Subject: Folding camera quadcopter for the web shop

Hello,

We sell small flying toys online, mostly as gifts. We'd like a palm-sized quadcopter with a camera and arms that fold, and expect to sell 200,000 a year. Each one travels alone in a small parcel, so folded it has to fit 90 x 65 x 40 mm, propellers not counted. It may weigh 60 g ready to fly. The arms must stay where they are put, folded or open, with nothing for the customer to tighten.

It should fly for 7 minutes, run at 3.7 V like the rest of our range, hold its height by itself and obey its handset at 30 m. The camera sends 640 x 480 pictures, 25 a second, to a phone over Wi-Fi. The customer sets it by hand anywhere from level to 30° down. Lights on top should show that it is on.

Most of our returns are snapped arms, broken propellers and batteries forced in the wrong way. An open arm must therefore take 10 N pressed down at its end, and propellers must change by hand. The battery must come out without tools, refuse to connect upside down, and charge within 3 hours from a 5 V USB port, with the Micro-B lead we already pack. If a propeller is blocked, the motors must stop within half a second. One touch on the aircraft must also stop them, even if its software hangs.

We can pay 14 dollars for the aircraft with one battery. The maker is an injection moulder with a small electronics shop. It moulds no wall under 0.7 mm, and nobody solders on its final assembly line: that work is done beforehand at the bench.

Regards,
Purchasing, toys and gifts

---

**What the brief comes down to**

- Lift: at the 60 g limit the weight is 0.59 N, or 0.15 N for each rotor. I aim for 47 g, which is 0.115 N each.
- Rough hands: 10 N at the end of an arm.
- Parcel: the folded width of 65 mm decides the layout, and loose arms would beat against the box.
- Money: 14 dollars leaves little for four of anything, so parts that come in fours must be cheap and few.

**Getting the rotors out of a 65 mm box**

| Choice | Option | Verdict |
|---|---|---|
| Arms | Fixed, rotors 56 mm apart to stay within 65 | Each 49 mm disc would blow partly on the body |
| | Folding, front and rear arms stacked | Two pods, each 21 high, make 42, over the 40 allowed |
| | Folding flat along the flanks, end to end | Chosen |
| Drive | Brushless | Six transistors for each motor, 24 in all |
| | Brushed with gears | Two gears and a second shaft, four times over |
| | Coreless brushed, direct | Chosen: one transistor each |
| Holding the arm | Ball and coil spring | Eight loose pieces to fit |
| | Finger moulded on the shell | Chosen: no extra piece |

The pivots stand 44.8 apart across and 54.6 along. Each arm reaches 27.0 from its pivot to the tip of its cover's hook, so the folded arms meet with about 0.5 to spare. That fixes the motor at 21.4 from the pivot. Open, the arms point 32° forward and 30° back, which puts the rotors 81 to 82 apart across and 77 along. Each arm folds through 122°.

**Thrust and flight time**

The propellers are 49.2 across. Ideal hover power falls as diameter grows, so 40 mm ones would need about a quarter more. The motor is 7 mm in diameter and gives 0.7 mN m per ampere. At 1.4 A it makes 1 mN m and about 0.2 N of thrust near 30,000 rpm. Four make 0.8 N, 1.7 times the weight at 47 g and still 1.36 times at 60 g.

Hover takes 1.4 x 0.115 / 0.2 = 0.81 A for each motor. With 0.5 A for camera and radio that is 3.7 A. Four fifths of a 600 mAh cell then last 0.48 / 3.7 = 0.13 h, or 7.7 minutes. Four motors starting together draw 4 x 3.5 = 14 A. The cell bears 18 A and the battery connector 15 A, each for 10 s.

A blade tapered behind would end in an edge of 0.2, which the moulder's 0.7 rules out. These blades are round in front and cut square behind, at 0.72 or more, which costs some thrust and flight time. For 7 minutes the cell can give 0.48 / 0.1167 = 4.11 A. At 47 g the motors may thus draw 3.61 A instead of 3.24, or 11% more. At 53 g they need all of that already, and any loss is a miss.

**A fold that stays put**

The arm's hub turns on a moulded post of 4.0, between lobes of the two shells. One screw through each upper lobe seats it on the post, so it closes the body without clamping the arm. Four screws thus do both jobs.

A tapered finger, 12 high, stands beside each post. Bumps on the hub bend it 0.65 in passing. At each end of the fold it is still bent 0.2 and presses the arm against a stop. I estimate 29 mN m to leave the detent, to be tested; the motor's reaction is at most 2.4 mN m.

The 10 N gives 10 x 21.4 = 214 N mm. If the post took it all, its root of 4.1 would see 214 / 6.77 = 32 MPa, against some 40 for ABS. Pressed at the very tip, 27.0 out, it would see 270 / 6.77 = 40 MPa, which leaves nothing in hand. The upper lobe holds the post's top and takes a share, which is still to be worked out; if it is small, the post must be thicker.

The two motor leads, 0.6 thick, run inside the arm and round a sleeve in the closed hub. Folding frees 2.13 rad x 3.42 = 7.3 mm of lead, which goes into a slack loop in the body.

**A battery that can't go in wrong**

The pack slides in from the tail on six lugs, and a latch on its lid catches behind a wall. Pinching the latch's tab against the ridge below it frees the pack and gives a grip to pull. A key in the bay reaches 6.0 back from the front wall and the connector's pins only 3.2, so an inverted pack stops before it touches them.

The charger sits in the pack, so a spare charges alone, at the price of a small board in every spare. At 0.3 A the cell needs 2 hours plus the slow finish, and the charger sheds (5 − 3.7) x 0.3 = 0.4 W. A faster charge would heat the closed case more.

**Camera, radio and stopping**

The camera sits in a barrel between two ears under the nose. The ears are moulded 0.1 closer on each side than the flats they press on, and that friction holds the tilt. It goes 35° down and then clears the floor by 2.0.

A quarter wave at 2.44 GHz is 30.7 mm; the plastic round it shortens that to 29. One antenna wire lies in the empty nose and one in the tail, away from the boards' copper. A barometer under open-cell foam holds the height.

The controller reads each motor's current and stops all four when one stays above its limit for 0.2 s. Full power takes 1.4 A and a stall 3.5 A, so there the limit is 1.9 A. At part power a stall draws less: below 1.9 / 3.5 = 54% drive a blocked motor would never reach a fixed 1.9 A. The limit therefore falls in step with the drive, as the stall does. At half drive it is 0.95 A, against 1.75 A for a blocked motor and at most 0.7 A for a free one, whose load falls faster than the drive. The motor's own friction counts most at low speed, so the limit is to be tested from idling upward. The button on the roof also holds the controller in reset, so the motors lose power whatever the software does.

**Pieces and how they are made**

At 200,000 a year every plastic piece repays a mould. Most moulds are plain two-part tools: where their halves shut on each other, the faces lean 3°.

| Pieces | Material | Process | What it asks of the shape |
|---|---|---|---|
| Lower shell | ABS | Injection moulding | Two slides for the ears' holes; deck open over lugs and fingers |
| Top shell | ABS | Injection moulding | Button cut free as a tongue; vents are blind recesses |
| Light guide | PC | Injection moulding | Translucent blue; three prisms on one plate |
| Arms (two hands), covers | ABS | Injection moulding | Arm open below, closed by its cover |
| Propellers (two hands) | PP | Injection moulding | Blades 0.8 thick, with blunt edges, for the 0.7 limit |
| Battery tray and lid | ABS | Injection moulding, ultrasonic weld | Ridges under the lid to start the weld |
| Camera barrel and back | ABS | Injection moulding | Drawn along the lens's axis |
| Three boards | FR4 | Etched, placed, reflowed | Sockets at the edges |
| Two antennas | Copper wire | Cut and bent | Bends of radius 1 |
| Foam, tape, cell pads | Foam | Die cut | Flat blocks |

Bought in: motors, cell, camera module, connectors, switch, barometer and twelve tapping screws of 1.4.

**Assembly without a soldering iron**

Motor and camera leads end in keyed plugs. The battery plug comes already soldered to the flight board, on leads long enough to reach its pocket.

1. Snap the camera into the lower shell; tape in the Wi-Fi board.
2. Screw down the flight board, press in the battery plug and plug in the camera lead.
3. Press each motor into its arm, snap and screw on the cover, set the arm on its post and plug it in.
4. Fit the top shell with its light guide and drive four screws.
5. Press on the propellers, with each foot on the bench.
6. Slide in the pack, soldered and welded at the bench.

A broken arm is replaced by undoing the same four screws and one plug.

**Check against the brief**

| Target | Verdict |
|---|---|
| Folded 90 x 65 x 40 | Met: 81 x 56 x 35, and under 82 long with the camera tilted |
| 60 g | Likely, but not shown: 47 g is an estimate, and the 1.0 mm walls could bring it to some 53 g; the masses of all pieces are to be added up |
| 7 minutes | To be tested: 7.7 at 47 g, less what the propellers' blunt edges cost; missed at 53 g, where 7.0 leaves nothing for them. Unless the mass proves near 47 g, the walls must be thinner or the cell larger |
| 3.7 V | Met: one lithium cell |
| Arms stay put | To be tested |
| 10 N on an arm | Not shown: at the tip the post alone has no margin, so the upper lobe's share and the hollow hub must be calculated first; then to be tested, above all at the hollow hub |
| Height hold, 30 m range | To be tested |
| 640 x 480, 25 a second | Met by the camera's rating; the radio link to be tested |
| Tilt to 30° | Range met: 35°; the friction that holds it to be tested |
| Lights on top | Met: three |
| Propellers change by hand | To be tested: a plain press fit on the shaft, whose pull-off force isn't known yet |
| Battery out by hand, not upside down | Met by layout, with latch and key; the force to free and pull the pack to be tested |
| Micro-B, 3 hours | Socket met; time to be tested |
| Stop when blocked, stop at a touch | Blocked: 0.2 s by setting, with a limit that follows the drive; both to be tested |
| 0.7 mm walls, no soldering on the line | Met; the propellers' edges are 0.72 or more |
| 14 dollars | Not costed, and parts, moulds and labour must be priced before release; brushed motors, moulded detents and shared screws serve it |

Weak spots still open:

- The blades are thicker and blunter than I'd choose for flight alone.
- On a folded side the rotors stand only 11.8 apart, so the blades must be turned aside by hand. Set crosswise they reach 47 from the middle, and the parcel's insert must leave them room.
- A hard knock can still swing a folded arm, so the insert should hold the arms too.

To the buyer: the aircraft can't be released until the current limit has stopped a blocked motor in tests from idling upward, because a slow propeller could otherwise go on pushing against a finger.

design.py (build123d, millimetres) builds the pieces and their assembly, and ends with product, the parts list, where each made piece names the folder of its shop programs. Part 1 of 2:

FILE: design.py
"""Folding mini camera quadcopter. x to the right, y toward the nose, z up from the floor."""
import functools
import math

from build123d import *


# Mouldings
WALL, THIN = 1.0, 0.95
DRAFT, FINE_DRAFT, SHUT_DRAFT = 1.0, 0.6, 3.0  # the last where the halves of a mould shut on each other
INSIDE_R, ROOT_R = 0.3, 0.5

# Levels above the floor
BELLY_Z, DECK_Z, SEAM_Z, CROWN_Z, HEIGHT = 3.0, 16.0, 23.0, 28.8, 35.0
BAY_TOP_Z = DECK_Z - THIN

# Body in plan, right half from the nose back
NOSE_Y, TAIL_Y = 42.3, -37.3
FLANK = [(10.2, 41.1), (18.0, 33.1), (18.8, 13.2), (16.0, 9.0), (15.7, -33.4)]
TAIL_CURVE = [(12.6, -35.5), (8.7, -36.8)]
CORNER_R, EDGE_R = 1.5, 0.4
TAIL_ROLL = [(0, 0), (1.5, 0.1), (3, 0.6), (4.5, 1.7), (6, 3.6)]  # height over the seam, and how far the tail has drawn in
TAIL_LIP_W, TAIL_LIP_Y, TAIL_LIP_H = 17.2, -37.7, 1.6
TAIL_RIB_X, TAIL_RIB_W, TAIL_RIB_Y = 7.3, 2.2, -38.2
NICHE_W, NICHE_Y, NICHE_Z, NICHE_WALL = 18, -33.3, 19.5, 1.2  # room for a fingertip over the battery's latch

# Top shell
SPINE_R = 500  # curve of the back, nose to tail
BAND_W, BAND_CAMBER, BAND_BEVEL, BAND_STEP, FACET_SLOPE = 22.6, 0.5, 1.0, 0.5, 12
VENT = [(12.7, -9.6), (15.0, -11.5), (15.0, -13.2), (12.7, -11.5)]
VENT_PITCH, VENT_COUNT, VENT_DEPTH = 4.3, 3, 0.6
LAMP_W, LAMP_L, LAMP_R = 3.8, 2.8, 0.4
LAMP_YS = [7.4 + 3.6 * k for k in range(3)]
BUTTON_Y, BUTTON_D, BUTTON_NECK, BUTTON_ROOT_Y, BUTTON_SLOT = -8.5, 7.0, 3.0, -13.5, 0.55
SYMBOL_R, SYMBOL_W, SYMBOL_DEPTH, SYMBOL_GAP = 2.1, 0.5, 0.3, 90
STEM_D, STEM_GAP = 1.8, 0.15
STANDOFFS = [(6.8, -11.2), (-6.8, -11.2)]  # they set the roof's height at the button from the board's top
LOCATOR_L, LOCATOR_DROP = 1.3, 1.4  # ribs that reach into the lower shell
LOCATORS = [(14.8, 2, 0), (14.7, -11, 0), (17.6, 17, 0), (5, 41, 90), (3.5, -36.2, 90)]
GUIDE_Z, GUIDE_W, GUIDE_PIN_D, GUIDE_PIN_PITCH = 27.2, 4.6, 1.3, 14.4
PRESS, GLUE_GAP = 0.04, 0.2  # interference of propeller and lead plugs, play of glued mouldings
CRUSH_D, CRUSH, CRUSH_PLAY, CRUSH_DRAFT = 0.6, 0.1, 0.05, 0.3  # crush ribs: width, bite, the play beside them, and draft

# Pivots: place, direction of the open arm, hand (1 folds clockwise, and its rotor turns anticlockwise), how far it is folded, direction of its blades
PIVOT_X, PIVOT_Y, ARM_L = 22.4, 27.3, 21.4
FRONT_OPEN, REAR_OPEN, FOLD = 32, 30, 122
CORNERS = {
    "front right": (PIVOT_X, PIVOT_Y, FRONT_OPEN, 1, 66, 92),
    "rear left": (-PIVOT_X, -PIVOT_Y, 180 + REAR_OPEN, 1, 0, 122),
    "front left": (-PIVOT_X, PIVOT_Y, 180 - FRONT_OPEN, -1, 0, 51),
    "rear right": (PIVOT_X, -PIVOT_Y, -REAR_OPEN, -1, FOLD, 92),
}
PIVOTS = [c[:2] for c in CORNERS.values()]
LOBE_R, LOBE_FLAT_R, LOBE_L, LOBE_ANGLE, LOBE_RIM, LOBE_T = 5.4, 2.4, 12, 30, 0.9, 1.8
LOWER_LOBE = (1.8, 2.2, 4.9)  # rim, thickness and radius of the flat
GUSSET = [(18.8, -30.2), (15.4, -33.6), (13, -33.6), (13, -27)]
DIMPLES = [(1, 3.0, 1.3), (-1, 5.8, 0.8)]  # front or rear, distance from the screw, diameter
DIMPLE_DEPTH = 0.6
POST_D, POST_TOP_Z, PIVOT_PLAY, END_PLAY, LEAD_IN = 4.0, 21.9, 0.1, 0.1, 0.3
PIVOT_GAP = (-5.3, 4.2)  # opening in the side wall, from the pivot toward its end of the body
STOP_R, STOP_Z, STOP_ANGLE = 5.2, 21.85, 90  # two blocks under the upper lobe, which the arm's pad meets

# Detent: a tapered finger that stands in a well, at an angle from the open arm; lengths are from the pivot
FINGER_AT, FINGER_W, FINGER_ROOT, FINGER_TIP, FINGER_FILLET = 149, 4.0, (4.75, 6.65), (5.45, 6.5), 0.4
NOSE_AT, NOSE_R = 4.9, 0.5  # the ridge down its face
WELL_Z, WELL_W, WELL, WELL_FLOOR = 9.5, 5.6, (3.9, 7.3), 1.3
WELL_MOUTH, WELL_MOUTH_W = 8.3, 4.6  # its window through the bay's wall
BUMP_AT, BUMP_R, BUMP_PAST = 5.55, 0.3, 8.3  # at each end of the fold a bump has passed the nose by this angle, and still bends the finger 0.2
RIM_Z, GUTTER, GUTTER_END = 17.1, (3.8, 5.3), 7.6  # rim that closes the hub from below, and the leads' way out of it

# Tapping screws 1.4 with cross recess
SCREW_D, HEAD_D, HEAD_H, PIVOT_SCREW_L, SMALL_SCREW_L = 1.4, 2.7, 1.15, 6, 4
PILOT_D, CLEAR_D, BOSS_D = 1.1, 1.6, 3.0
COUNTERBORE_D, PIVOT_SEAT_Z = 3.1, SEAM_Z + 1

# Arm, along x from its pivot
HUB_R, HUB_TOP_Z, HUB_FOOT_Z, DISC_Z, SLEEVE_R, SKIRT_T = 4.8, SEAM_Z - END_PLAY, DECK_Z + END_PLAY, 21.7, 3.0, 1.0
BEAM_W, ARM_SEAM_Z, EAVE_Z, RIDGE_Z, RIDGE_R = 6.9, 18.3, 21.2, 22.3, 1.5
PAD_W, PAD_END, PAD_RAMP, PAD_TIP_W = 3.8, 8.4, 1.3, 1.2
BEAM_WALL, COVER_T, COVER_SCREW_X = 1.05, 1.05, 7.3
SKIRT_Z = ARM_SEAM_Z - COVER_T
HUB_WEBS = [(55, SKIRT_Z), (115, SKIRT_Z), (175, SKIRT_Z), (-55, 20.0)]  # at which angle, down to which level
LEAD_GRIP_X, LEAD_GRIP_SLOT = 10.6, 0.55  # a rib that pinches the leads against the wall
COVER_KEY_W, COVER_KEY_H, COVER_KEY_DRAFT = 2.4, 0.8, 10  # on the cover, between that rib and the screw's boss
POD_D, POD_TOP_Z, POD_TOP_T, POD_HOLE_D, POD_DRAFT = 9.2, 29.5, 1.05, 4.4, 0.7
NOTCH_W, NOTCH_R, NOTCH_Z, INNER_NOTCH_Z, OUTER_NOTCH_Z = 2.3, 3.1, 24.3, 27.6, 19.8  # width and inner radius at the rim
POD_CRUSH, POD_CRUSH_DRAFT = 0.04, 0.15  # bite and draft of the ribs on the motor: a light press, because the notches leave only narrow bridges to carry it
CUP_D, CUP_FLOOR_Z, LEDGE_R, LEDGE_PLAY = 9.4, 9.5, 2.3, 0.2
DUCT_W, DUCT_R = 2.2, 4.9  # way for the motor's leads
FOOT_ROOT_D, FOOT_TIP_D = 4.8, 3.4
HOOK_W, HOOK_T, HOOK_SLOT, HOOK_R, HOOK_ROOT_Z, HOOK_WINDOW = 4.8, 1.2, 1.7, 4.42, 12.0, 5.6
BARB_R, BARB_W, BARB_H, BARB_Z, BARB_LAND, RAMP_R = 3.9, 1.5, 1.9, OUTER_NOTCH_Z + 0.15, 0.3, 4.9

# Coreless motor 716
MOTOR_D, MOTOR_L, SHAFT_D, SHAFT_OUT = 7.0, 16.5, 1.0, 5.4
MOTOR_Z = POD_TOP_Z - POD_TOP_T
MOTOR_FOOT_Z = MOTOR_Z - MOTOR_L

# Propeller: radius, chord seen from above, blade angle and thickness
BLADE = [(1.2, 3.4, 24, 1.1), (4, 4.0, 24, 1.0), (7, 5.1, 22, 0.85), (10, 6.4, 19, 0.8), (13, 7.4, 15, 0.8), (16, 7.8, 12.5, 0.8), (19, 7.4, 10.5, 0.8),
         (21.3, 6.5, 9.5, 0.8), (23, 5.1, 9, 0.8), (24.1, 3.3, 8.5, 0.8), (24.6, 1.4, 8.5, 0.8)]
BLADE_Z, BLADE_CURVE = 32.3, 0.02
SPINNER_D, SPINNER_Z, SHOULDER_Z, CAP_D = 4.4, 30.0, 34.0, 3.0

# Battery
CELL_W, CELL_L, CELL_H, CELL_FRONT_Y = 25, 42, 7.5, 13.6  # the case leaves 0.8 beside it for its tolerance, and 1.2 above it for that and for swelling
PACK_W, PACK_FRONT_Y, PACK_Z, LID_Z = 28.0, 25.0, BELLY_Z + WALL + 0.05, BAY_TOP_Z - THIN - 0.35
PACK_TAIL, PACK_NOSE = [(PACK_W / 2, -33.6), (8.7, -36.6)], (1.4, 0.8)  # its nose is bevelled below: length, height
RIB_T, WELD_RIDGE = 1.0, (0.4, 0.3)
CELL_PAD, PAD_SQUEEZE = (18, 6, 2), 0.5
LEAD_NOTCH = (-11.8, -7.0, 9.8)  # in the wall before the cell: from, to, sill
RECESS_W, RECESS_Y, PULL_RIDGE = 16, -30.9, (1.2, 0.9)  # round the latch's tab
LATCH_W, LATCH_T, LATCH_TOP_Z, LATCH_SLOT = 12, 1.4, DECK_Z - 0.3, 1.0
LATCH_WAY = LATCH_W + 1  # its slot in the deck
LATCH_PAD_Y, LATCH_ROOT_Y, LATCH_END_Y = -15.0, -21.5, NICHE_Y
CATCH_W, CATCH_L, CATCH_BITE, CATCH_PLAY = 8, 2.8, 0.85, 0.45  # the catch leans back while the tongue is bent, and needs that play to rise
CATCH_Y = NICHE_Y + NICHE_WALL + CATCH_PLAY
THUMB_Y, THUMB_T, THUMB_TRAVEL, THUMB_LIP = -38.3, 1.3, 2.1, (1.0, 0.9)
BAY_W, BAY_WALL, BAY_END_Y, CHEEK_Y = PACK_W + 0.5, 1.2, -32.5, 33.5
LUG_YS, LUG_L, LUG_W, LUG_RAMP = (-18.5, -5, 8.5), 5, 2.0, (1.5, 0.7)
KEY_W, KEY_L, KEY_Z, KEY_PLAY = 2.0, 6.0, 5.1, 0.4  # it stops a pack that is upside down before that meets the pins
POLE_X, POLE_PITCH, POLE_D, POLE_L = 8.5, 2.0, 1.0, 3.2  # two-pole connector BT2.0
CONNECTOR_W, CONNECTOR_H, CONNECTOR_NECK, CONNECTOR_KEY, PLUG_L, SOCKET_L = 6.0, 4.0, 4.4, 0.8, 3.0, 5.2

# Camera, along y from its pivots
CAMERA_Y, CAMERA_Z, TILT = 36.7, 9.0, 35
BARREL_D, BARREL_FRONT, BARREL_REAR, BEZEL_D, BEZEL_DEPTH, LENS_HOLE_D = 11.6, 4.3, -3.5, 9.0, 0.5, 3.0
HOLDER_W, HOLDER_Y, HOLDER_L, LENS_D = 6.5, -1.7, 2.6, 5.6
LENS_Y = BARREL_FRONT - BEZEL_DEPTH - WALL
FLAT_X, FLAT_D, PEG_D, PEG_L, PEG_PLAY = 6.5, 4.0, 2.4, 0.7, 0.2
EAR_T, EAR_R, EAR_GRIP = 1.1, 2.6, 0.1  # each ear is moulded this much closer than the flat that it presses on
EAR_X = FLAT_X - EAR_GRIP
SPIGOT_L, STRIP_W, STRIP_NOTCH = 1.2, 6.4, 1.0
BACK_Y = BARREL_REAR - GLUE_GAP  # the back seats on the module, and glue fills the rim
STRIP_SLOT = (10.8, 31.9, 39.3)  # in the deck: width, from, to
TILT_LUG_R, TILT_LUG_T, TILT_LUG_W, LEVEL_STOP_Y = 8.0, 1.5, 6.0, 39.5

# Boards
BOARD_T, BOARD_R = 0.8, 1.5
FLIGHT_W, FLIGHT_REAR_Y, FLIGHT_FRONT_Y, FLIGHT_Z = 26, -22.5, 24.5, 21.5
FLIGHT_TOP_Z = FLIGHT_Z + BOARD_T
BOARD_SCREWS = [(side * 11, y) for y in (14.2, -12.2) for side in (1, -1)]
WIFI_W, WIFI_REAR_Y, WIFI_FRONT_Y, TAPE, TAPE_Y = 18.4, -26.0, 9.0, (12, 16, 1), -5.0
WIFI_Z = DECK_Z + TAPE[2]
WIFI_TOP_Z = WIFI_Z + BOARD_T
WIFI_RIB_L, WIFI_RIB_H, WIFI_PLAY = 3, 1.8, 0.15
CHARGER_W, CHARGER_REAR_Y, CHARGER_FRONT_Y, CHARGER_Z = 25.4, 16.3, PACK_FRONT_Y - BAY_WALL, 6.5
CHARGER_TOP_Z = CHARGER_Z + BOARD_T
POLE_Z = CHARGER_TOP_Z + CONNECTOR_H / 2
USB_X, USB, USB_MOUTH, USB_TONGUE = -7.3, (7.5, 5.0, 2.5), (6.9, 3.5, 1.85), (5.0, 2.7, 0.6)  # USB Micro-B receptacle
USB_Y, USB_LEG_PITCH, USB_LEG_BACK, USB_SLOT = PACK_FRONT_Y - 0.5, 6.6, 2.2, (0.5, 1.2)  # its mouth, and the two legs of its shell
CHARGE_LAMP_AT, CHARGE_LAMP_D = (3.9, 21.6), 1.2
CELL_LEAD_Y, POLE_LEG_Y, THERMISTOR_AT = 17.7, 20.6, (5.0, 17.5)
# lead connectors: ways, pitch, the socket's width, length and height, and how far the plug goes in
MOTOR_WAYS, CAMERA_WAYS = (2, 1.5, (6.8, 6.1, 2.0), 4.2), (4, 1.25, (6.75, 5.5, 3.5), 2.9)  # Molex Pico-Lock 504050, and PicoBlade 53048
PLUG_OUT, LEG_Y, LEG_HOLE_D = 1.1, 1.05, 0.5
SOCKET_X, FRONT_MOUTH_Y, REAR_MOUTH_Y, CAMERA_ROW_Y = 8.45, FLIGHT_FRONT_Y - 1, FLIGHT_REAR_Y + 1, -18.0
SWITCH_Y, SWITCH, SWITCH_KNOB_D, SWITCH_H, SWITCH_TRAVEL = -8.0, (3.0, 4.0, 1.5), 1.8, 2.0, 0.2  # tactile switch 3 x 4 x 2
BAROMETER_AT, BAROMETER, FOAM = (7.5, 8.5), (2.5, 2.0, 1.0), (7, 7, 3)  # Bosch BMP280
BATTERY_HOLES, BATTERY_HOLE_D = [(7.3, 13.7), (5.1, 13.7)], 1.1
CAMERA_LEAD_Y, STRIP_SOCKET_Y = -19.0, 4.5
LEAD_D, POWER_LEAD_D, POWER_BEND, LOOP_Y = 0.6, 1.1, 3.4, 26.4  # AWG 28 and AWG 22, in thin FEP

# Antennas. Each rises from a board's edge, runs away from all copper, and turns across the empty nose or tail into a rest
ANTENNA_D, ANTENNA_L, ANTENNA_R, ANTENNA_TAIL, ANTENNA_HOLE_D = 0.5, 29, 1.0, 0.7, 0.7  # a quarter wave at 2.44 GHz, shortened by the plastic round it
ANTENNAS = {"control": ((-2.0, 23.2, FLIGHT_TOP_Z), 2.3, 15.9, 0), "wifi": ((4.7, -24.8, WIFI_TOP_Z), 4.3, 9.0, 180)}  # foot, rise, run, and its direction from +y
REST_AT, REST_W, REST_T = 9.5, 2.8, 1.3  # along the last leg

UP = (Align.CENTER, Align.CENTER, Align.MIN)
DOWN = (Align.CENTER, Align.CENTER, Align.MAX)


def level(z):
    return Plane.XY.offset(z)


def lean(height, degrees=FINE_DRAFT):
    return height * math.tan(math.radians(degrees))


def polar(r, degrees):
    return r * math.cos(math.radians(degrees)), r * math.sin(math.radians(degrees))


def mirrored(points):
    return [(-x, y) for x, y in reversed(points)]


def outline(points, plane=Plane.XY, radius=0):
    turning = sum(a[0] * b[1] - a[1] * b[0] for a, b in zip(points, points[1:] + points[:1]))
    with BuildSketch(plane) as sketch:
        Polygon(*(points if turning > 0 else points[::-1]), align=None)
        if radius:
            fillet(sketch.vertices(), radius)
    return sketch.sketch


def oblong(x0, x1, y0, y1, z, radius=0):
    (x0, x1), (y0, y1) = sorted((x0, x1)), sorted((y0, y1))
    return outline([(x0, y0), (x1, y0), (x1, y1), (x0, y1)], level(z), radius)


def disc(x, y, z, d):
    with BuildSketch(level(z)) as sketch, Locations((x, y)):
        Circle(d / 2)
    return sketch.sketch


def drafted(sketch, height, draft=FINE_DRAFT):
    """A level sketch raised by height (lowered, if negative); it narrows on the way, or widens if the draft is negative."""
    far = Face(sketch.wire().offset_2d(-lean(abs(height), draft), Kind.INTERSECTION)) if draft else sketch.face()
    with BuildPart() as part:
        loft([sketch.face(), Pos(0, 0, height) * far], ruled=True)
    return part.part


def flared(x0, x1, y0, y1, z, height, drafts, radius=0):
    """An oblong raised by height (lowered, if negative); each of its four sides leans out by a draft of its own."""
    far = [side + math.copysign(1, side - opposite) * lean(abs(height), draft) for side, opposite, draft in zip((x0, x1, y0, y1), (x1, x0, y1, y0), drafts)]
    with BuildPart() as part:
        loft([oblong(x0, x1, y0, y1, z, radius), oblong(*far, z + height, radius)], ruled=True)
    return part.part


def edges_at(part, z):
    return [e for e in part.edges() if all(abs((e @ along).Z - z) < 0.01 for along in (0, 0.5, 1))]


def pilot_hole(x, y, z, depth):
    """For a tapping screw, from z up (down, if negative), with a lead-in."""
    way, run = math.copysign(1, depth), lean(abs(depth)) / 2
    with BuildPart() as hole:
        revolve(outline([(0, 0), (SCREW_D / 2, 0), (PILOT_D / 2 + run, way * 0.15), (PILOT_D / 2 - run, depth), (0, depth)], Plane((x, y, z), (1, 0, 0), (0, -1, 0))), Axis((x, y, z), (0, 0, 1)))
    return hole.part


def crush_rib(x, y, z, length, draft=CRUSH_DRAFT):
    """A round rib from z up (down, if negative), whose free end is a lead-in."""
    with BuildPart() as rib:
        revolve(outline([(0, 0), (CRUSH_D / 2, 0), (CRUSH_D / 2 - lean(abs(length), draft), length - math.copysign(1, length)), (CRUSH_D / 6, length), (0, length)], Plane((x, y, z), (1, 0, 0), (0, -1, 0))), Axis((x, y, z), (0, 0, 1)))
    return rib.part


def four_corners(part):
    """A feature of the pivot of hand 1, at each pivot."""
    return [Location((x, y, 0), heading) * (part if hand > 0 else part.mirror(Plane.XZ)) for x, y, heading, hand, *_ in CORNERS.values()]


# ---- Shells

def plan(z, inset=0.0, roll=0.0):
    """The body's outline at one level; roll draws the tail in."""
    flank = FLANK[:-1] + [(FLANK[-1][0], FLANK[-1][1] + roll)]
    tail = [flank[-1]] + [(x, y + roll) for x, y in TAIL_CURVE]
    with BuildSketch(level(z)) as sketch:
        with BuildLine():
            ThreePointArc(mirrored(flank)[-1], (0, NOSE_Y), flank[0])
            Polyline(*flank)
            ThreePointArc(*tail)
            ThreePointArc(tail[-1], (0, TAIL_Y + roll), mirrored(tail)[0])
            ThreePointArc(*mirrored(tail))
            Polyline(*mirrored(flank))
        make_face()
        if inset:
            offset(amount=-inset, kind=Kind.INTERSECTION)
        fillet(sketch.vertices(), CORNER_R)
    return sketch.sketch


@functools.cache
def roof(drop=0.0):
    """All that lies under the back: a cambered band, a bevel and a sloping facet on each side."""
    top, reach = CROWN_Z - drop, PIVOT_X
    crease = (BAND_W / 2, top - BAND_CAMBER)
    facet = (crease[0] + BAND_BEVEL, crease[1] - BAND_STEP)
    side = [crease, facet, (reach, facet[1] - lean(reach - facet[0], FACET_SLOPE)), (reach, DECK_Z)]
    spine = Axis((0, 0, CROWN_Z - SPINE_R), (1, 0, 0))
    with BuildSketch(Plane.XZ) as section:
        with BuildLine():
            Bezier(mirrored(side)[-1], (0, top + BAND_CAMBER), crease)
            Polyline(*side, *mirrored(side))
        make_face()
    with BuildPart() as part:
        revolve(section.sketch.rotate(spine, -6), spine, 12)
    return part.part


@functools.cache
def skin(inset=0.0, radius=0.0):
    """The top shell's outer body, or what lies inset within it."""
    with BuildPart() as part:
        loft([plan(SEAM_Z + h, inset + lean(h, 2 * DRAFT), roll) for h, roll in TAIL_ROLL])
        add(roof(inset), mode=Mode.INTERSECT)
        if radius:
            flanks = part.faces().filter_by(GeomType.BSPLINE)
            fillet([e for e in part.edges() if e.center().Z > SEAM_Z + 0.1 and sum(e in f.edges() for f in flanks) == 1], radius)
    return part.part


def lobes(z, way, rim, thickness, flat_r):
    """The four bevelled pivot lobes and the gussets behind the rear pair, rising (1) or hanging (-1) from z."""
    with BuildPart() as part:
        for x, y in PIVOTS:
            heading = math.degrees(math.atan2(math.copysign(lean(1, LOBE_ANGLE), y), math.copysign(1, x)))
            dx, dy = polar(LOBE_L / 2, heading)
            sections = []
            for h, r in ((0, LOBE_R), (rim, LOBE_R - 0.1), (thickness, flat_r)):
                with BuildSketch(level(z + way * h), mode=Mode.PRIVATE) as section, Locations((x - dx, y - dy)):
                    SlotCenterToCenter(LOBE_L, 2 * r, rotation=heading)
                sections.append(section.sketch)
            loft(sections, ruled=True)
        for points in (GUSSET, mirrored(GUSSET)):
            add(drafted(outline(points, level(z)), way * (rim - 0.1), 5))
    return part.part


def lamp_windows(z, grow=0.0):
    with BuildSketch(level(z)) as sketch:
        with Locations(*[(0, y) for y in LAMP_YS]):
            Polygon((-LAMP_W / 2, -LAMP_L / 3), (LAMP_W / 2, -LAMP_L / 3), (0, 2 * LAMP_L / 3), align=None)
        fillet(sketch.vertices(), LAMP_R)
        if grow:
            offset(amount=grow)
    return sketch.sketch


GUIDE_PINS = [(0, LAMP_YS[1] + 0.2 + way * GUIDE_PIN_PITCH / 2) for way in (1, -1)]


def pivot_head():
    """What hangs from an upper lobe: a spigot that enters the hub and seats on the post, and the stops of the open and the folded arm."""
    r = POST_D / 2 - PIVOT_PLAY
    with BuildPart() as stop_block:
        with BuildSketch(level(STOP_Z)):
            Circle(STOP_R)
            Circle(SLEEVE_R + 0.25, mode=Mode.SUBTRACT)
            Polygon((0, PAD_W / 2), (2 * STOP_R, PAD_W / 2), polar(2 * STOP_R, STOP_ANGLE), polar(SLEEVE_R - 0.5, STOP_ANGLE), align=None, mode=Mode.INTERSECT)
        extrude(amount=SEAM_Z - STOP_Z)
        chamfer(stop_block.edges().group_by(Axis.Z)[0].sort_by(Axis.Y)[0], LEAD_IN / 2)
    with BuildPart() as head:
        revolve(outline([(0, POST_TOP_Z), (r - LEAD_IN, POST_TOP_Z), (r, POST_TOP_Z + LEAD_IN), (r, SEAM_Z), (0, SEAM_Z)], Plane.XZ), Axis.Z)
        add([stop_block.part, stop_block.part.mirror(Plane.XZ).rotate(Axis.Z, -FOLD)])
    return head.part


def make_top_shell():
    with BuildPart() as pendants:  # all that hangs from the roof
        for x, y, turn in LOCATORS + [(-x, y, turn) for x, y, turn in LOCATORS]:
            with BuildSketch(level(CROWN_Z)), Locations((x, y)):
                Rectangle(2 * LOCATOR_L, WALL + 0.1, rotation=turn)
            extrude(amount=SEAM_Z - LOCATOR_DROP - CROWN_Z, taper=FINE_DRAFT)
        for side in (1, -1):  # pads behind the vents
            add(drafted(oblong(side * (VENT[0][0] - WALL), side * PIVOT_X, VENT[0][1] + WALL, VENT[2][1] - (VENT_COUNT - 1) * VENT_PITCH - WALL, CROWN_Z), SEAM_Z - CROWN_Z, DRAFT) - roof(THIN + VENT_DEPTH))
        for x, y in STANDOFFS:
            add(drafted(disc(x, y, CROWN_Z, STEM_D), FLIGHT_TOP_Z - CROWN_Z, DRAFT))
        add(skin(WALL / 2) + drafted(plan(SEAM_Z, WALL + 0.02), -LOCATOR_DROP, 12), mode=Mode.INTERSECT)
    with BuildPart() as vents:
        for points in (VENT, mirrored(VENT)):
            for k in range(VENT_COUNT):
                extrude(outline([(x, y - k * VENT_PITCH) for x, y in points], level(SEAM_Z), 0.15), CROWN_Z - SEAM_Z, dir=(0, 0, 1))
        add(roof(VENT_DEPTH), mode=Mode.SUBTRACT)
    with BuildPart() as shell:
        add(skin(0, EDGE_R))
        add(lobes(SEAM_Z, 1, LOBE_RIM, LOBE_T, LOBE_FLAT_R))
        add(drafted(oblong(-TAIL_LIP_W / 2, TAIL_LIP_W / 2, TAIL_LIP_Y, TAIL_Y + 3, SEAM_Z, 0.4), TAIL_LIP_H, 3))
        add(skin(WALL, INSIDE_R), mode=Mode.SUBTRACT)
        add([pendants.part, *four_corners(pivot_head())])
        # pivot screws and the dimples beside them
        with Locations(*[(x, y, SEAM_Z + LOBE_T) for x, y in PIVOTS]):
            CounterBoreHole(CLEAR_D / 2, COUNTERBORE_D / 2, SEAM_Z + LOBE_T - PIVOT_SEAT_Z, SEAM_Z + LOBE_T - POST_TOP_Z)
        for end, distance, d in DIMPLES:
            dx, dy = polar(distance, LOBE_ANGLE)
            with Locations(*[(side * (PIVOT_X - dx), end * (PIVOT_Y - dy), SEAM_Z + LOBE_T) for side in (1, -1)]):
                Cylinder(d / 2, DIMPLE_DEPTH, align=DOWN, mode=Mode.SUBTRACT)
        add(vents.part, mode=Mode.SUBTRACT)
        with BuildSketch(level(CROWN_Z - SYMBOL_DEPTH)):  # power sign
            with BuildLine(mode=Mode.PRIVATE) as ring:
                CenterArc((0, BUTTON_Y), SYMBOL_R, 90 + SYMBOL_GAP / 2, 360 - SYMBOL_GAP)
            SlotArc(ring.edge(), SYMBOL_W)
            with Locations((0, BUTTON_Y + SYMBOL_R / 2 - 0.2)):
                SlotCenterToCenter(SYMBOL_R + 0.2, SYMBOL_W, rotation=90)
        extrude(amount=WALL, mode=Mode.SUBTRACT)
        extrude(lamp_windows(CROWN_Z + 1), -3, mode=Mode.SUBTRACT)
        # keyhole slot that frees the button
        with BuildSketch(level(CROWN_Z + 1)):
            for grow, mode in ((BUTTON_SLOT, Mode.ADD), (0, Mode.SUBTRACT)):
                with Locations((0, BUTTON_Y)):
                    Circle(BUTTON_D / 2 + grow, mode=mode)
                    Rectangle(BUTTON_NECK + 2 * grow, BUTTON_Y - BUTTON_ROOT_Y, align=(Align.CENTER, Align.MAX), mode=mode)
            with Locations(*[(side * (BUTTON_NECK + BUTTON_SLOT) / 2, BUTTON_ROOT_Y) for side in (1, -1)]):
                Circle(BUTTON_SLOT / 2)
        extrude(amount=-3, mode=Mode.SUBTRACT)
        # stem on the switch, and pins for the light guide
        stem_z, under = FLIGHT_TOP_Z + SWITCH_H + STEM_GAP, CROWN_Z - 0.8 * WALL
        add(drafted(disc(0, SWITCH_Y, stem_z, STEM_D), under - stem_z, -DRAFT))
        for x, y in GUIDE_PINS:
            add(drafted(disc(x, y, GUIDE_Z, 2 * GUIDE_PIN_D), under - GUIDE_Z, -DRAFT))
            add(drafted(disc(x, y, GUIDE_Z, GUIDE_PIN_D), -WALL, 0))
            add(drafted(disc(x, y, GUIDE_Z - WALL, GUIDE_PIN_D), -LEAD_IN, 30))
    return shell.part


def make_light_guide():
    with BuildPart() as guide:
        with BuildSketch(level(GUIDE_Z)):
            SlotCenterPoint((0, (GUIDE_PINS[0][1] + GUIDE_PINS[1][1]) / 2), GUIDE_PINS[0], GUIDE_W)
            with Locations(*GUIDE_PINS):
                Circle((GUIDE_PIN_D + GLUE_GAP) / 2, mode=Mode.SUBTRACT)
        extrude(amount=-WALL)
        extrude(lamp_windows(GUIDE_Z, -GLUE_GAP / 2), CROWN_Z - GUIDE_Z)
        add(roof(0.05), mode=Mode.INTERSECT)
    return guide.part


def finger_well():
    """The room round a detent finger, open through the deck and toward the bay."""
    with BuildPart() as well:
        add(drafted(oblong(*WELL, -WELL_W / 2, WELL_W / 2, WELL_Z, INSIDE_R), DECK_Z - WELL_Z, -FINE_DRAFT))
        add(drafted(oblong(FINGER_ROOT[0], WELL_MOUTH, -WELL_MOUTH_W / 2, WELL_MOUTH_W / 2, WELL_Z), DECK_Z - WELL_Z, -SHUT_DRAFT))
    return well.part.rotate(Axis.Z, FINGER_AT)


def well_box():
    """The well's walls, which also brace the lower lobe."""
    half = WELL_W / 2 + THIN + 0.05
    return drafted(oblong(WELL[0] - WALL, PIVOT_X - BAY_W / 2 - 0.4, -half, half, BAY_TOP_Z, WALL / 2), WELL_Z - WELL_FLOOR - BAY_TOP_Z).rotate(Axis.Z, FINGER_AT)


def detent_finger():
    """Toward +x from the pivot."""
    half, run = FINGER_W / 2, lean(DISC_Z - WELL_Z)
    with BuildPart() as finger:
        loft([oblong(*FINGER_ROOT, -half, half, WELL_Z), oblong(*FINGER_TIP, run - half, half - run, DISC_Z)])
        root = finger.edges().group_by(Axis.Z)[0]
        extrude(oblong(WELL[0], FINGER_ROOT[1] + WALL / 2, -WELL_W / 2, WELL_W / 2, WELL_Z), -LEAD_IN)
        fillet(root, FINGER_FILLET)
        nose = [(0, WELL_Z + 1), (NOSE_R + run * 0.8, WELL_Z + 1), (NOSE_R, DISC_Z - LEAD_IN), (NOSE_R - LEAD_IN, DISC_Z), (0, DISC_Z)]
        revolve(Pos(NOSE_AT + NOSE_R) * outline(nose, Plane.XZ), Axis((NOSE_AT + NOSE_R, 0, 0), (0, 0, 1)))
    return finger.part


def pivot_post():
    """What stands on a lower lobe: post, detent finger, and the rim with the leads' gutter."""
    room_r, edge, (inner, outer) = HUB_R - SKIRT_T + 0.05, WELL_W / 2 + lean(DECK_Z - WELL_Z), GUTTER
    with BuildPart() as rim:
        with BuildSketch(level(DECK_Z)):
            Circle(HUB_R)
            Polygon((-1.4, HUB_R - 0.3), (0, edge), (GUTTER_END, edge), (GUTTER_END, outer + THIN), (2.4, outer + THIN), align=None)
            Circle(room_r, mode=Mode.SUBTRACT)
            Polygon((0, -edge), (WELL_MOUTH, -edge), (WELL_MOUTH, edge), (3.4, edge), (4.1, inner), (WELL_MOUTH, inner), (WELL_MOUTH, outer), (2.6, outer), (-1.2, room_r - 0.3), align=None, mode=Mode.SUBTRACT)
        extrude(amount=RIM_Z - DECK_Z)
    with BuildPart() as part:
        r, run = POST_D / 2, lean(POST_TOP_Z - DECK_Z, DRAFT) / 2
        revolve(outline([(0, DECK_Z), (r + run, DECK_Z), (r - run, POST_TOP_Z - LEAD_IN), (r - run - LEAD_IN, POST_TOP_Z), (0, POST_TOP_Z)], Plane.XZ), Axis.Z)
        add(pilot_hole(0, 0, POST_TOP_Z, PIVOT_SEAT_Z - PIVOT_SCREW_L - POST_TOP_Z - 0.6), mode=Mode.SUBTRACT)
        add([feature.rotate(Axis.Z, FINGER_AT) for feature in (rim.part, detent_finger())])
    return part.part


def lug_windows():
    """Openings in the deck, down to the lugs that carry the battery and to its key."""
    toe = BELLY_Z + WALL - LUG_RAMP[1]
    windows = [flared(side * (BAY_W / 2 - LUG_W - 0.05), side * (BAY_W / 2 + 0.12), y - LUG_L / 2 - 0.05, y + LUG_L / 2 + 0.05, toe, DECK_Z - toe, (SHUT_DRAFT, FINE_DRAFT, SHUT_DRAFT, SHUT_DRAFT))
               for side in (1, -1) for y in LUG_YS]
    return windows + [flared(-KEY_W / 2 - 0.05, KEY_W / 2 + 0.05, PACK_FRONT_Y - KEY_L - 0.05, PACK_FRONT_Y + 0.12, KEY_Z, DECK_Z - KEY_Z, (SHUT_DRAFT, SHUT_DRAFT, SHUT_DRAFT, FINE_DRAFT))]


def tail_niche():
    with BuildPart() as niche:
        add(flared(-NICHE_W / 2, NICHE_W / 2, TAIL_Y - 15, NICHE_Y, BAY_TOP_Z, NICHE_Z - BAY_TOP_Z, (-SHUT_DRAFT, -SHUT_DRAFT, -SHUT_DRAFT, -FINE_DRAFT), ROOT_R))
        fillet(niche.edges().group_by(Axis.Z)[-1], INSIDE_R)
    return niche.part


def antenna_place(name):
    foot, _, _, heading = ANTENNAS[name]
    return Location(foot, heading)


def antenna_rest(name, floor):
    """A forked rib in which an antenna's free end is glued."""
    foot, rise, run, _ = ANTENNAS[name]
    top, half = rise + WALL, (ANTENNA_D + GLUE_GAP / 2) / 2
    with BuildPart() as rest:
        add(drafted(oblong(REST_AT - REST_T / 2, REST_AT + REST_T / 2, run - REST_W / 2, run + REST_W / 2, top), floor - foot[2] - top, -FINE_DRAFT))
        fork = [(-half, rise - ANTENNA_D / 2), (half, rise - ANTENNA_D / 2), (half, top - LEAD_IN), (half + LEAD_IN, top), (-half - LEAD_IN, top), (-half, top - LEAD_IN)]
        extrude(outline([(run + y, z) for y, z in fork], Plane.YZ.offset(REST_AT)), REST_T, both=True, mode=Mode.SUBTRACT)
    return antenna_place(name) * rest.part


def plug_pocket():
    """The room in which the battery plug sits, open through the deck."""
    y0, floor, half = PACK_FRONT_Y + BAY_WALL, POLE_Z - CONNECTOR_H / 2, CONNECTOR_W / 2 + CRUSH_PLAY
    with BuildPart() as room:
        add(drafted(oblong(POLE_X - half, POLE_X + half, y0, y0 + PLUG_L + 2 * CRUSH_PLAY, floor), DECK_Z - floor, -FINE_DRAFT))
        for side in (1, -1):
            add(crush_rib(POLE_X + side * (CONNECTOR_W / 2 - CRUSH + CRUSH_D / 2), y0 + PLUG_L / 2, floor, CONNECTOR_H), mode=Mode.SUBTRACT)
        add(drafted(oblong(POLE_X - CONNECTOR_NECK / 2 - 0.05, POLE_X + CONNECTOR_NECK / 2 + 0.05, PACK_FRONT_Y - POLE_L - 0.3, y0 + 1, floor), DECK_Z - floor, -SHUT_DRAFT))
    return room.part


def make_lower_shell():
    rise, depth = SEAM_Z - DECK_Z, BAY_TOP_Z - BELLY_Z
    half = BAY_W / 2
    with BuildPart() as rooms:  # of battery and camera
        for y0, y1 in ((BAY_END_Y - 5, PACK_FRONT_Y), (PACK_FRONT_Y + BAY_WALL, CHEEK_Y + 5)):
            add(drafted(oblong(-half, half, y0, y1, BAY_TOP_Z, INSIDE_R + 0.2), -depth, -FINE_DRAFT))
        holder = CONNECTOR_W / 2 + BAY_WALL  # round the battery plug
        add(drafted(oblong(POLE_X - holder, POLE_X + holder, PACK_FRONT_Y + 0.3, PACK_FRONT_Y + 2 * BAY_WALL + PLUG_L + 0.1, BAY_TOP_Z, 0.7), POLE_Z - CONNECTOR_H / 2 - THIN - BAY_TOP_Z), mode=Mode.SUBTRACT)
        fillet([e for e in rooms.edges(Select.NEW) if e.center().Z < BAY_TOP_Z - WALL and e.center().Y < PACK_FRONT_Y + 2 * BAY_WALL], ROOT_R)
        fillet(rooms.edges().group_by(Axis.Z)[-1], INSIDE_R)
    with BuildPart() as bay:
        add(drafted(oblong(-half - BAY_WALL, half + BAY_WALL, BAY_END_Y, CHEEK_Y, BAY_TOP_Z + LEAD_IN), -depth - LEAD_IN))
        add(four_corners(well_box()))
        fillet([e for e in bay.edges(Select.NEW) if e.center().Z < BAY_TOP_Z - WALL], ROOT_R)
        add(rooms.part, mode=Mode.SUBTRACT)
        cheek = [(PACK_FRONT_Y + 2, BELLY_Z), (CHEEK_Y - 1.8, WELL_Z - 2), (CHEEK_Y - 0.5, BAY_TOP_Z - 1), (CHEEK_Y + 1, BAY_TOP_Z - 1), (CHEEK_Y + 1, BELLY_Z)]
        extrude(outline(cheek, Plane.YZ), BAY_W, both=True, mode=Mode.SUBTRACT)
    with BuildPart() as lugs:  # each with a ramp toward the bay's mouth
        top = BELLY_Z + WALL
        for y in LUG_YS:
            rear, front = y - LUG_L / 2, y + LUG_L / 2
            extrude(outline([(rear, BELLY_Z), (front, BELLY_Z), (front, top), (rear + LUG_RAMP[0], top), (rear, top - LUG_RAMP[1])], Plane.YZ.offset(half - LUG_W)), LUG_W + 0.5)
        mirror(about=Plane.YZ)
        add(drafted(oblong(-KEY_W / 2, KEY_W / 2, PACK_FRONT_Y - KEY_L, PACK_FRONT_Y + 0.5, KEY_Z), BELLY_Z - KEY_Z, DRAFT))
    with BuildPart() as ears:
        with BuildSketch(Plane.YZ):
            with Locations((CAMERA_Y, CAMERA_Z)):
                Circle(EAR_R)
                Rectangle(2 * EAR_R, BAY_TOP_Z - CAMERA_Z, align=(Align.CENTER, Align.MIN))
        extrude(amount=2 * EAR_X)
        above, tip_z = BAY_TOP_Z - CAMERA_Z, CAMERA_Z - EAR_R
        section = [(EAR_X - lean(above), BAY_TOP_Z), (EAR_X + lean(PEG_D / 2), tip_z + 1.1), (EAR_X + EAR_T / 2, tip_z), (EAR_X + EAR_T - lean(EAR_R), tip_z), (EAR_X + EAR_T + lean(above), BAY_TOP_Z)]
        extrude(outline(section, Plane.XZ), NOSE_Y, both=True, mode=Mode.INTERSECT)  # with a lead-in for the pegs
        extrude(Plane.YZ * disc(CAMERA_Y, CAMERA_Z, 0, PEG_D + PEG_PLAY), 2 * EAR_X, mode=Mode.SUBTRACT)
        mirror(about=Plane.YZ)
    with BuildPart() as room:
        loft([plan(DECK_Z, THIN + lean(rise)), plan(SEAM_Z, THIN)])
        add(drafted(oblong(-NICHE_W / 2 - WALL, NICHE_W / 2 + WALL, TAIL_Y - 2, NICHE_Y + NICHE_WALL, DECK_Z, WALL), NICHE_Z + WALL - DECK_Z), mode=Mode.SUBTRACT)
        fillet([e for e in room.edges(Select.NEW) if e.center().Z > DECK_Z + WALL], ROOT_R)
        fillet(room.edges().group_by(Axis.Z)[0], INSIDE_R)
        add(drafted(oblong(-LATCH_WAY / 2, LATCH_WAY / 2, NICHE_Y + NICHE_WALL, RECESS_Y, DECK_Z), WALL, -FINE_DRAFT))  # the niche's wall ends square where the catch rises behind it
    with BuildPart() as walls:
        loft([plan(BAY_TOP_Z, LEAD_IN), plan(DECK_Z, -lean(rise)), plan(SEAM_Z)], ruled=True)
        for x in (TAIL_RIB_X, -TAIL_RIB_X):
            add(drafted(oblong(x - TAIL_RIB_W / 2, x + TAIL_RIB_W / 2, TAIL_RIB_Y, TAIL_Y + 1.5, NICHE_Z, 0.4), SEAM_Z - NICHE_Z, DRAFT))
        add([room.part, tail_niche()], mode=Mode.SUBTRACT)
        for x, y in PIVOTS:
            add(drafted(oblong(x * 0.6, x, *(y + math.copysign(1, y) * dy for dy in PIVOT_GAP), DECK_Z), rise, -DRAFT), mode=Mode.SUBTRACT)
    with BuildPart() as shell:
        add(lobes(DECK_Z, -1, *LOWER_LOBE))
        add(drafted(oblong(-half - 0.6, half + 0.6, TAIL_Y, NOSE_Y, DECK_Z), -2 * LOBE_T, 0), mode=Mode.SUBTRACT)
        add([walls.part, bay.part, ears.part])
        fillet([e for e in edges_at(shell, BAY_TOP_Z) if abs(e.center().Y - CAMERA_Y) < EAR_R + 0.1 and abs(e.center().X) < EAR_X + 2 * EAR_T], INSIDE_R)  # roots of the ears
        add([*lug_windows(), plug_pocket(), *four_corners(finger_well())], mode=Mode.SUBTRACT)
        add([lugs.part, *four_corners(pivot_post()), antenna_rest("control", DECK_Z), antenna_rest("wifi", NICHE_Z + WALL)])
        for x, y in BOARD_SCREWS:
            add(drafted(disc(x, y, FLIGHT_Z, BOSS_D), DECK_Z - FLIGHT_Z, -DRAFT))
            add(pilot_hole(x, y, FLIGHT_Z, BOARD_T - SMALL_SCREW_L - 0.6), mode=Mode.SUBTRACT)
        fillet([e for e in edges_at(shell, DECK_Z) if e.is_closed], INSIDE_R)  # roots of posts and bosses
        for side in (1, -1):  # ribs round the Wi-Fi board
            x, y = side * (WIFI_W / 2 + WIFI_PLAY), (WIFI_FRONT_Y + WIFI_PLAY if side > 0 else WIFI_REAR_Y - WIFI_PLAY)
            for y0 in (WIFI_REAR_Y + 2 * WIFI_RIB_L, WIFI_FRONT_Y - 2 * WIFI_RIB_L):
                add(drafted(oblong(x, x + side * WALL, y0, y0 + WIFI_RIB_L, DECK_Z), WIFI_RIB_H, DRAFT))
            add(drafted(oblong(-WIFI_W / 2, WIFI_RIB_L - WIFI_W / 2, y, y + side * WALL, DECK_Z), WIFI_RIB_H, DRAFT))
        level_z = CAMERA_Z + BARREL_D / 2 - lean(LEVEL_STOP_Y - CAMERA_Y)
        add(drafted(oblong(-2, 2, LEVEL_STOP_Y, LEVEL_STOP_Y + WALL, level_z), BAY_TOP_Z - level_z, -DRAFT))  # stop of the level camera
        extrude(oblong(-STRIP_SLOT[0] / 2, STRIP_SLOT[0] / 2, *STRIP_SLOT[1:], DECK_Z, 1), -THIN, mode=Mode.SUBTRACT)
        extrude(oblong(-LATCH_WAY / 2, LATCH_WAY / 2, TAIL_Y, LATCH_PAD_Y + 0.5, DECK_Z, 1), -THIN, mode=Mode.SUBTRACT)  # the latch passes under the niche's wall, and catches behind it
    return shell.part


# ---- Arms

def gable(inset, z0):
    """The arm's section, or the channel within it."""
    half, sink = BEAM_W / 2 - inset, inset * 1.05
    eave = half - lean(EAVE_Z - ARM_SEAM_Z, DRAFT)
    eave_z = RIDGE_Z - sink - (RIDGE_Z - EAVE_Z) * eave / (BEAM_W / 2)
    with BuildSketch(Plane.YZ) as sketch:
        Polygon((-half, z0), (half, z0), (eave, eave_z), (0, RIDGE_Z - sink), (-eave, eave_z), align=None)
        fillet(sketch.vertices().sort_by(Axis.Y)[-1], RIDGE_R)
        fillet(sketch.vertices().group_by(Axis.Y)[1], INSIDE_R)
    return sketch.sketch


@functools.cache
def arm_room():
    """The channel for the leads and the motor's bore."""
    with BuildPart() as room:
        extrude(Pos(SLEEVE_R + 0.1) * gable(BEAM_WALL, ARM_SEAM_Z), ARM_L - SLEEVE_R - 1.1)
        add(drafted(disc(COVER_SCREW_X, 0, ARM_SEAM_Z, BOSS_D + 0.1), RIDGE_Z - ARM_SEAM_Z, -FINE_DRAFT), mode=Mode.SUBTRACT)
        slot_y = BEAM_W / 2 - BEAM_WALL - LEAD_GRIP_SLOT
        add(drafted(oblong(LEAD_GRIP_X - WALL / 2, LEAD_GRIP_X + WALL / 2, -BEAM_W, slot_y, ARM_SEAM_Z, INSIDE_R), RIDGE_Z - ARM_SEAM_Z, 0), mode=Mode.SUBTRACT)
        add(pilot_hole(COVER_SCREW_X, 0, ARM_SEAM_Z, SMALL_SCREW_L - COVER_T + 0.6))
        add(drafted(disc(ARM_L, 0, MOTOR_Z, MOTOR_D + 2 * CRUSH_PLAY), ARM_SEAM_Z - MOTOR_Z, -FINE_DRAFT))
        for turn in (45, 135, 225, 315):
            rib = crush_rib(MOTOR_D / 2 - POD_CRUSH + CRUSH_D / 2, 0, MOTOR_Z, ARM_SEAM_Z + LEAD_IN - MOTOR_Z, POD_CRUSH_DRAFT)
            add(Location((ARM_L, 0, 0), turn) * rib, mode=Mode.SUBTRACT)
    return room.part


def detent_bump():
    """On the hub's rim, toward +x: two flanks at 45 degrees, and a lead-in below."""
    sections = []
    for z, crest in ((DISC_Z, BUMP_AT), (DISC_Z - WALL, BUMP_AT), (DISC_Z - 2 * WALL, HUB_R - 0.1)):
        apex, back = crest + BUMP_R * (math.sqrt(2) - 1), HUB_R - SKIRT_T / 2
        with BuildSketch(level(z)) as section:
            Polygon((back, back - apex), (apex, 0), (back, apex - back), align=None)
            fillet(section.vertices().sort_by(Axis.X)[-1], BUMP_R)
        sections.append(section.sketch)
    with BuildPart() as bump:
        loft(sections, ruled=True)
    return bump.part


@functools.cache
def pod_notches():
    """Four notches in the pod's rim, which narrow on the way down."""
    with BuildPart() as notches:
        for turn, z in ((0, OUTER_NOTCH_Z), (90, NOTCH_Z), (180, INNER_NOTCH_Z), (270, NOTCH_Z)):
            half = max(NOTCH_W / 2 - lean(POD_TOP_Z - z, SHUT_DRAFT), BARB_W / 2 + 0.1)  # the outer one takes the barb, and is 0.4 wider at the rim
            add(Location((ARM_L, 0, 0), turn) * drafted(oblong(NOTCH_R - 0.5, POD_D, -half, half, z), POD_TOP_Z - z, -SHUT_DRAFT))
        add(drafted(disc(ARM_L, 0, POD_TOP_Z, 2 * NOTCH_R), ARM_SEAM_Z - POD_TOP_Z, -SHUT_DRAFT).rotate(Axis((ARM_L, 0, 0), (0, 0, 1)), 45), mode=Mode.SUBTRACT)
    return notches.part

@functools.cache
def make_arm_a():
    under = DISC_Z - WALL
    run, bore_r, room_r = lean(under - SKIRT_Z), (POST_D + PIVOT_PLAY) / 2, HUB_R - SKIRT_T
    with BuildPart() as drum:  # closed but for the cover's tongue; the leads run round the sleeve inside it
        revolve(outline([(0, under), (room_r, under), (room_r + run, SKIRT_Z), (HUB_R - run, SKIRT_Z), (HUB_R, under), (HUB_R, DISC_Z), (0, DISC_Z)], Plane.XZ), Axis.Z)
        extrude(oblong(0, 2 * HUB_R, BEAM_WALL - BEAM_W / 2, BEAM_W / 2 - BEAM_WALL, ARM_SEAM_Z), -COVER_T, mode=Mode.SUBTRACT)
        for turn in (BUMP_PAST, FOLD - BUMP_PAST):
            add(detent_bump().rotate(Axis.Z, FINGER_AT + turn))
    with BuildPart() as pod:
        add(drafted(disc(ARM_L, 0, ARM_SEAM_Z, POD_D), POD_TOP_Z - ARM_SEAM_Z, POD_DRAFT))
        fillet(pod.edges().sort_by(Axis.Z)[-1], 0.3)
        with Locations((ARM_L, 0, POD_TOP_Z)):
            Hole(POD_HOLE_D / 2, 2 * THIN)
        add(pod_notches(), mode=Mode.SUBTRACT)
    with BuildPart() as pad:
        extrude(outline([(0, EAVE_Z), (PAD_END + 2 * PAD_RAMP, EAVE_Z), (PAD_END, HUB_TOP_Z), (0, HUB_TOP_Z)], Plane.XZ), PAD_W / 2, both=True)
        edge = [(0, PAD_W / 2), (PAD_END, PAD_W / 2), (PAD_END + PAD_RAMP, PAD_TIP_W / 2)]
        extrude(outline(edge + [(x, -y) for x, y in edge[::-1]], level(EAVE_Z)), HUB_TOP_Z - EAVE_Z, mode=Mode.INTERSECT)
    with BuildPart() as arm:
        extrude(gable(0, ARM_SEAM_Z), ARM_L - 1.5)
        extrude(disc(0, 0, HUB_FOOT_Z, 2 * HUB_R - 0.4), HUB_TOP_Z - HUB_FOOT_Z, mode=Mode.SUBTRACT)
        revolve(outline([(0, HUB_FOOT_Z), (SLEEVE_R, HUB_FOOT_Z), (SLEEVE_R + 0.05, under), (SLEEVE_R + 0.05, HUB_TOP_Z), (0, HUB_TOP_Z)], Plane.XZ), Axis.Z)  # sleeve
        add([drum.part, pad.part, pod.part])
        taper = lean(POST_TOP_Z - DECK_Z, DRAFT) / 2
        bore = [(0, HUB_FOOT_Z), (bore_r + LEAD_IN, HUB_FOOT_Z), (bore_r + taper, HUB_FOOT_Z + LEAD_IN), (bore_r - taper, POST_TOP_Z - LEAD_IN), (bore_r - taper, HUB_TOP_Z), (0, HUB_TOP_Z)]
        revolve(outline(bore, Plane.XZ), Axis.Z, mode=Mode.SUBTRACT)
        add(arm_room(), mode=Mode.SUBTRACT)
        # webs that tie drum and beam to the sleeve, two of them above the leads
        for turn, z in HUB_WEBS:
            add(drafted(oblong(SLEEVE_R - 0.4, HUB_R - 0.4, -0.7, 0.7, under), z - under).rotate(Axis.Z, turn))
        add(drafted(oblong(SLEEVE_R - 0.4, COVER_SCREW_X - PILOT_D, -BEAM_WALL / 2, BEAM_WALL / 2, HUB_WEBS[-1][1]), DISC_Z - HUB_WEBS[-1][1], -FINE_DRAFT))
    return arm.part


def make_arm_b():
    with BuildPart() as arm:
        mirror(make_arm_a(), Plane.XZ)
    return arm.part


@functools.cache
def cover_room():
    """The inside of cup, duct and foot."""
    depth = ARM_SEAM_Z - CUP_FLOOR_Z
    with BuildPart() as room:
        add(drafted(disc(ARM_L, 0, ARM_SEAM_Z, MOTOR_D + 0.3), -depth))
        add(drafted(oblong(ARM_L - DUCT_R, ARM_L, -DUCT_W / 2, DUCT_W / 2, ARM_SEAM_Z, INSIDE_R + 0.2), -depth))
        fillet(room.edges().group_by(Axis.Z)[0], INSIDE_R)
        for side in (1, -1):  # ledges under the motor
            add(drafted(oblong(ARM_L - WALL / 2, ARM_L + WALL / 2, side * LEDGE_R, side * CUP_D, MOTOR_FOOT_Z - LEDGE_PLAY), CUP_FLOOR_Z - MOTOR_FOOT_Z, -DRAFT), mode=Mode.SUBTRACT)
        revolve(Pos(ARM_L) * outline([(0, CUP_FLOOR_Z), (FOOT_ROOT_D / 2 - THIN, CUP_FLOOR_Z), (FOOT_TIP_D / 2 - THIN, FOOT_TIP_D / 2), (0, FOOT_TIP_D / 2)], Plane.XZ), Axis((ARM_L, 0, 0), (0, 0, 1)))
    return room.part


def hook_slot():
    """The slot under the hook's barb."""
    return drafted(oblong(ARM_L + BARB_R - LEAD_IN, ARM_L + CUP_D, -HOOK_SLOT / 2, HOOK_SLOT / 2, BARB_Z), -BARB_Z, -SHUT_DRAFT)


def hook_window():
    """The opening in the cup that frees the hook's legs."""
    return drafted(oblong(ARM_L + LEDGE_R, ARM_L + CUP_D, -HOOK_WINDOW / 2, HOOK_WINDOW / 2, HOOK_ROOT_Z), ARM_SEAM_Z - HOOK_ROOT_Z, -SHUT_DRAFT)


def make_arm_cover():
    base_z, top_z, x0 = CUP_FLOOR_Z - THIN, BARB_Z + BARB_H, ARM_L + HOOK_R
    with BuildPart() as cup:
        add(drafted(disc(ARM_L, 0, ARM_SEAM_Z, CUP_D), base_z - ARM_SEAM_Z, DRAFT))
        add(drafted(oblong(ARM_L - DUCT_R - THIN - 0.05, ARM_L, -DUCT_W / 2 - WALL, DUCT_W / 2 + WALL, ARM_SEAM_Z, 0.9), base_z - ARM_SEAM_Z))
        fillet(cup.edges().group_by(Axis.Z)[0], 0.6)
    with BuildPart() as foot:
        add(Pos(ARM_L, 0, 0) * Solid.make_cone(FOOT_TIP_D / 2 - 0.1, FOOT_ROOT_D / 2, base_z))
        fillet(foot.edges().sort_by(Axis.Z)[0], 1.2)
    with BuildPart() as cover:
        with BuildSketch(level(ARM_SEAM_Z)):
            Rectangle(ARM_L, BEAM_W, align=(Align.MIN, Align.CENTER))
            Circle(HUB_R + 0.15, mode=Mode.SUBTRACT)
            Rectangle(2 * HUB_R, BEAM_W - 2 * BEAM_WALL - 0.2, align=(Align.MIN, Align.CENTER))  # tongue that closes the drum
            Circle(HUB_R - SKIRT_T + 0.2, mode=Mode.SUBTRACT)
            with Locations((COVER_SCREW_X, 0)):
                Circle(CLEAR_D / 2, mode=Mode.SUBTRACT)
        extrude(amount=-COVER_T)
        add([cup.part, foot.part])
        # key that keeps the cover from sliding out, and so the barb in its notch
        add(drafted(oblong(COVER_SCREW_X + BOSS_D / 2 + 0.1, LEAD_GRIP_X - WALL / 2 - 0.05, -COVER_KEY_W / 2, COVER_KEY_W / 2, ARM_SEAM_Z), COVER_KEY_H, COVER_KEY_DRAFT))
        add(hook_window(), mode=Mode.SUBTRACT)
        # hook: a root, two legs and a barb that catches in the pod's outer notch
        add(drafted(oblong(ARM_L + NOTCH_R, x0 + HOOK_T, -HOOK_W / 2, HOOK_W / 2, HOOK_ROOT_Z), CUP_FLOOR_Z - HOOK_ROOT_Z, DRAFT))
        add(drafted(oblong(x0, x0 + HOOK_T, -HOOK_W / 2, HOOK_W / 2, HOOK_ROOT_Z), top_z - HOOK_ROOT_Z))
        extrude(oblong(ARM_L + BARB_R, ARM_L + RAMP_R, -BARB_W / 2, BARB_W / 2, BARB_Z), BARB_H)
        extrude(outline([(ARM_L + BARB_R, BARB_Z + BARB_LAND), (ARM_L + RAMP_R, top_z), (ARM_L + BARB_R, top_z)], Plane.XZ), HOOK_W, both=True, mode=Mode.SUBTRACT)  # lead-in
        add([cover_room(), hook_slot()], mode=Mode.SUBTRACT)
    return cover.part


def make_motor_can():
    """Shell, end cap, central tube with its magnet and two bronze bushes; from the front face."""
    r, bush_r, foot = MOTOR_D / 2, SHAFT_D / 2 + 0.02, -MOTOR_L
    with BuildPart() as can:
        revolve(outline([(0, foot), (r - 0.2, foot), (r - 0.2, foot + 0.5), (r, foot + 0.5), (r, -0.25), (r - 0.25, 0), (0, 0)], Plane.XZ), Axis.Z)
        room = [(0, 0), (bush_r, 0), (bush_r, -1.5), (0.9, -1.5), (0.9, -10.8), (bush_r, -10.8), (bush_r, -12.2), (2.5, -12.2), (2.5, -2), (1.2, -2), (1.2, -0.4), (r - 0.3, -0.4), (r - 0.3, foot + 1), (0, foot + 1)]
        revolve(outline(room, Plane.XZ), Axis.Z, mode=Mode.SUBTRACT)
    return can.part


def make_motor_rotor():
    """Shaft, commutator and cup winding."""
    r, foot = SHAFT_D / 2, 1.02 - MOTOR_L
    with BuildPart() as rotor:
        revolve(outline([(0, foot), (r, foot), (r, foot + 0.4), (0.9, foot + 0.4), (0.9, -13.2), (3.05, -13.2), (3.05, -1.2), (2.7, -1.2), (2.7, -12.4), (r, -12.4), (r, SHAFT_OUT - 0.15), (r - 0.15, SHAFT_OUT), (0, SHAFT_OUT)], Plane.XZ), Axis.Z)
    return rotor.part


def camber(r, half, angle):
    """Control points of a blade's camber line at radius r, from the trailing to the leading edge."""
    slope, sag = lean(half, angle), BLADE_CURVE * half**2
    return [Vector(r, -half, BLADE_Z - slope - sag), Vector(r, 0, BLADE_Z + sag), Vector(r, half, BLADE_Z + slope - sag)]


@functools.cache
def make_propeller_a():
    """Turns anticlockwise, seen from above. Its blades are round in front and cut square behind, so that no edge is too thin to mould."""
    sections = []
    for r, chord, angle, thickness in BLADE:
        nose_r = thickness / 2
        line = [point - Vector(0, nose_r / 2, 0) for point in camber(r, (chord - nose_r) / 2, angle)]  # it ends where the round begins
        top, bottom = ([point + Vector(0, 0, way * nose_r) for point in line] for way in (1, -1))
        top[0] += Vector(0, lean(thickness, DRAFT), 0)
        with BuildLine() as section:
            Bezier(*top)
            ThreePointArc(top[-1], line[-1] + Vector(0, nose_r, 0), bottom[-1])
            Bezier(*bottom[::-1])
            Line(bottom[0], top[0])
        sections.append(Face(section.wire()))
    with BuildPart() as propeller:
        blade = loft(sections)
        add(blade.rotate(Axis.Z, 180))
        r, cap_r = SPINNER_D / 2, CAP_D / 2
        with BuildSketch(Plane.XZ) as spinner:
            Polygon((0, SPINNER_Z), (r, SPINNER_Z), (r, SHOULDER_Z - 0.2), (cap_r, SHOULDER_Z), (cap_r - 0.1, HEIGHT), (0, HEIGHT), align=None)
            fillet([v for v in spinner.vertices() if v.X > 1 and v.Y > BLADE_Z and v.X != cap_r], 0.3)
        revolve(axis=Axis.Z)
        bore_r, end_z = (SHAFT_D - PRESS) / 2, MOTOR_Z + SHAFT_OUT  # pressed on the plain shaft, so that it pulls off for a spare
        revolve(outline([(0, SPINNER_Z), (bore_r + LEAD_IN, SPINNER_Z), (bore_r, SPINNER_Z + LEAD_IN), (bore_r, end_z), (0, end_z)], Plane.XZ), Axis.Z, mode=Mode.SUBTRACT)
    return propeller.part


def make_propeller_b():
    with BuildPart() as propeller:
        mirror(make_propeller_a(), Plane.XZ)
    return propeller.part


# ---- Battery

def pack_plan(z, inset=0.0):
    side = [(PACK_W / 2, PACK_FRONT_Y), *PACK_TAIL]
    with BuildSketch(level(z)) as sketch:
        Polygon(*(side + mirrored(side))[::-1], align=None)
        if inset:
            offset(amount=-inset, kind=Kind.INTERSECTION)
        fillet(sketch.vertices(), 1.4 - min(inset, THIN))
    return sketch.sketch


CELL_Z = PACK_Z + WALL
THUMB_Z = CELL_Z + THUMB_TRAVEL
BULKHEAD_Y = CELL_FRONT_Y + CELL_PAD[2] - PAD_SQUEEZE
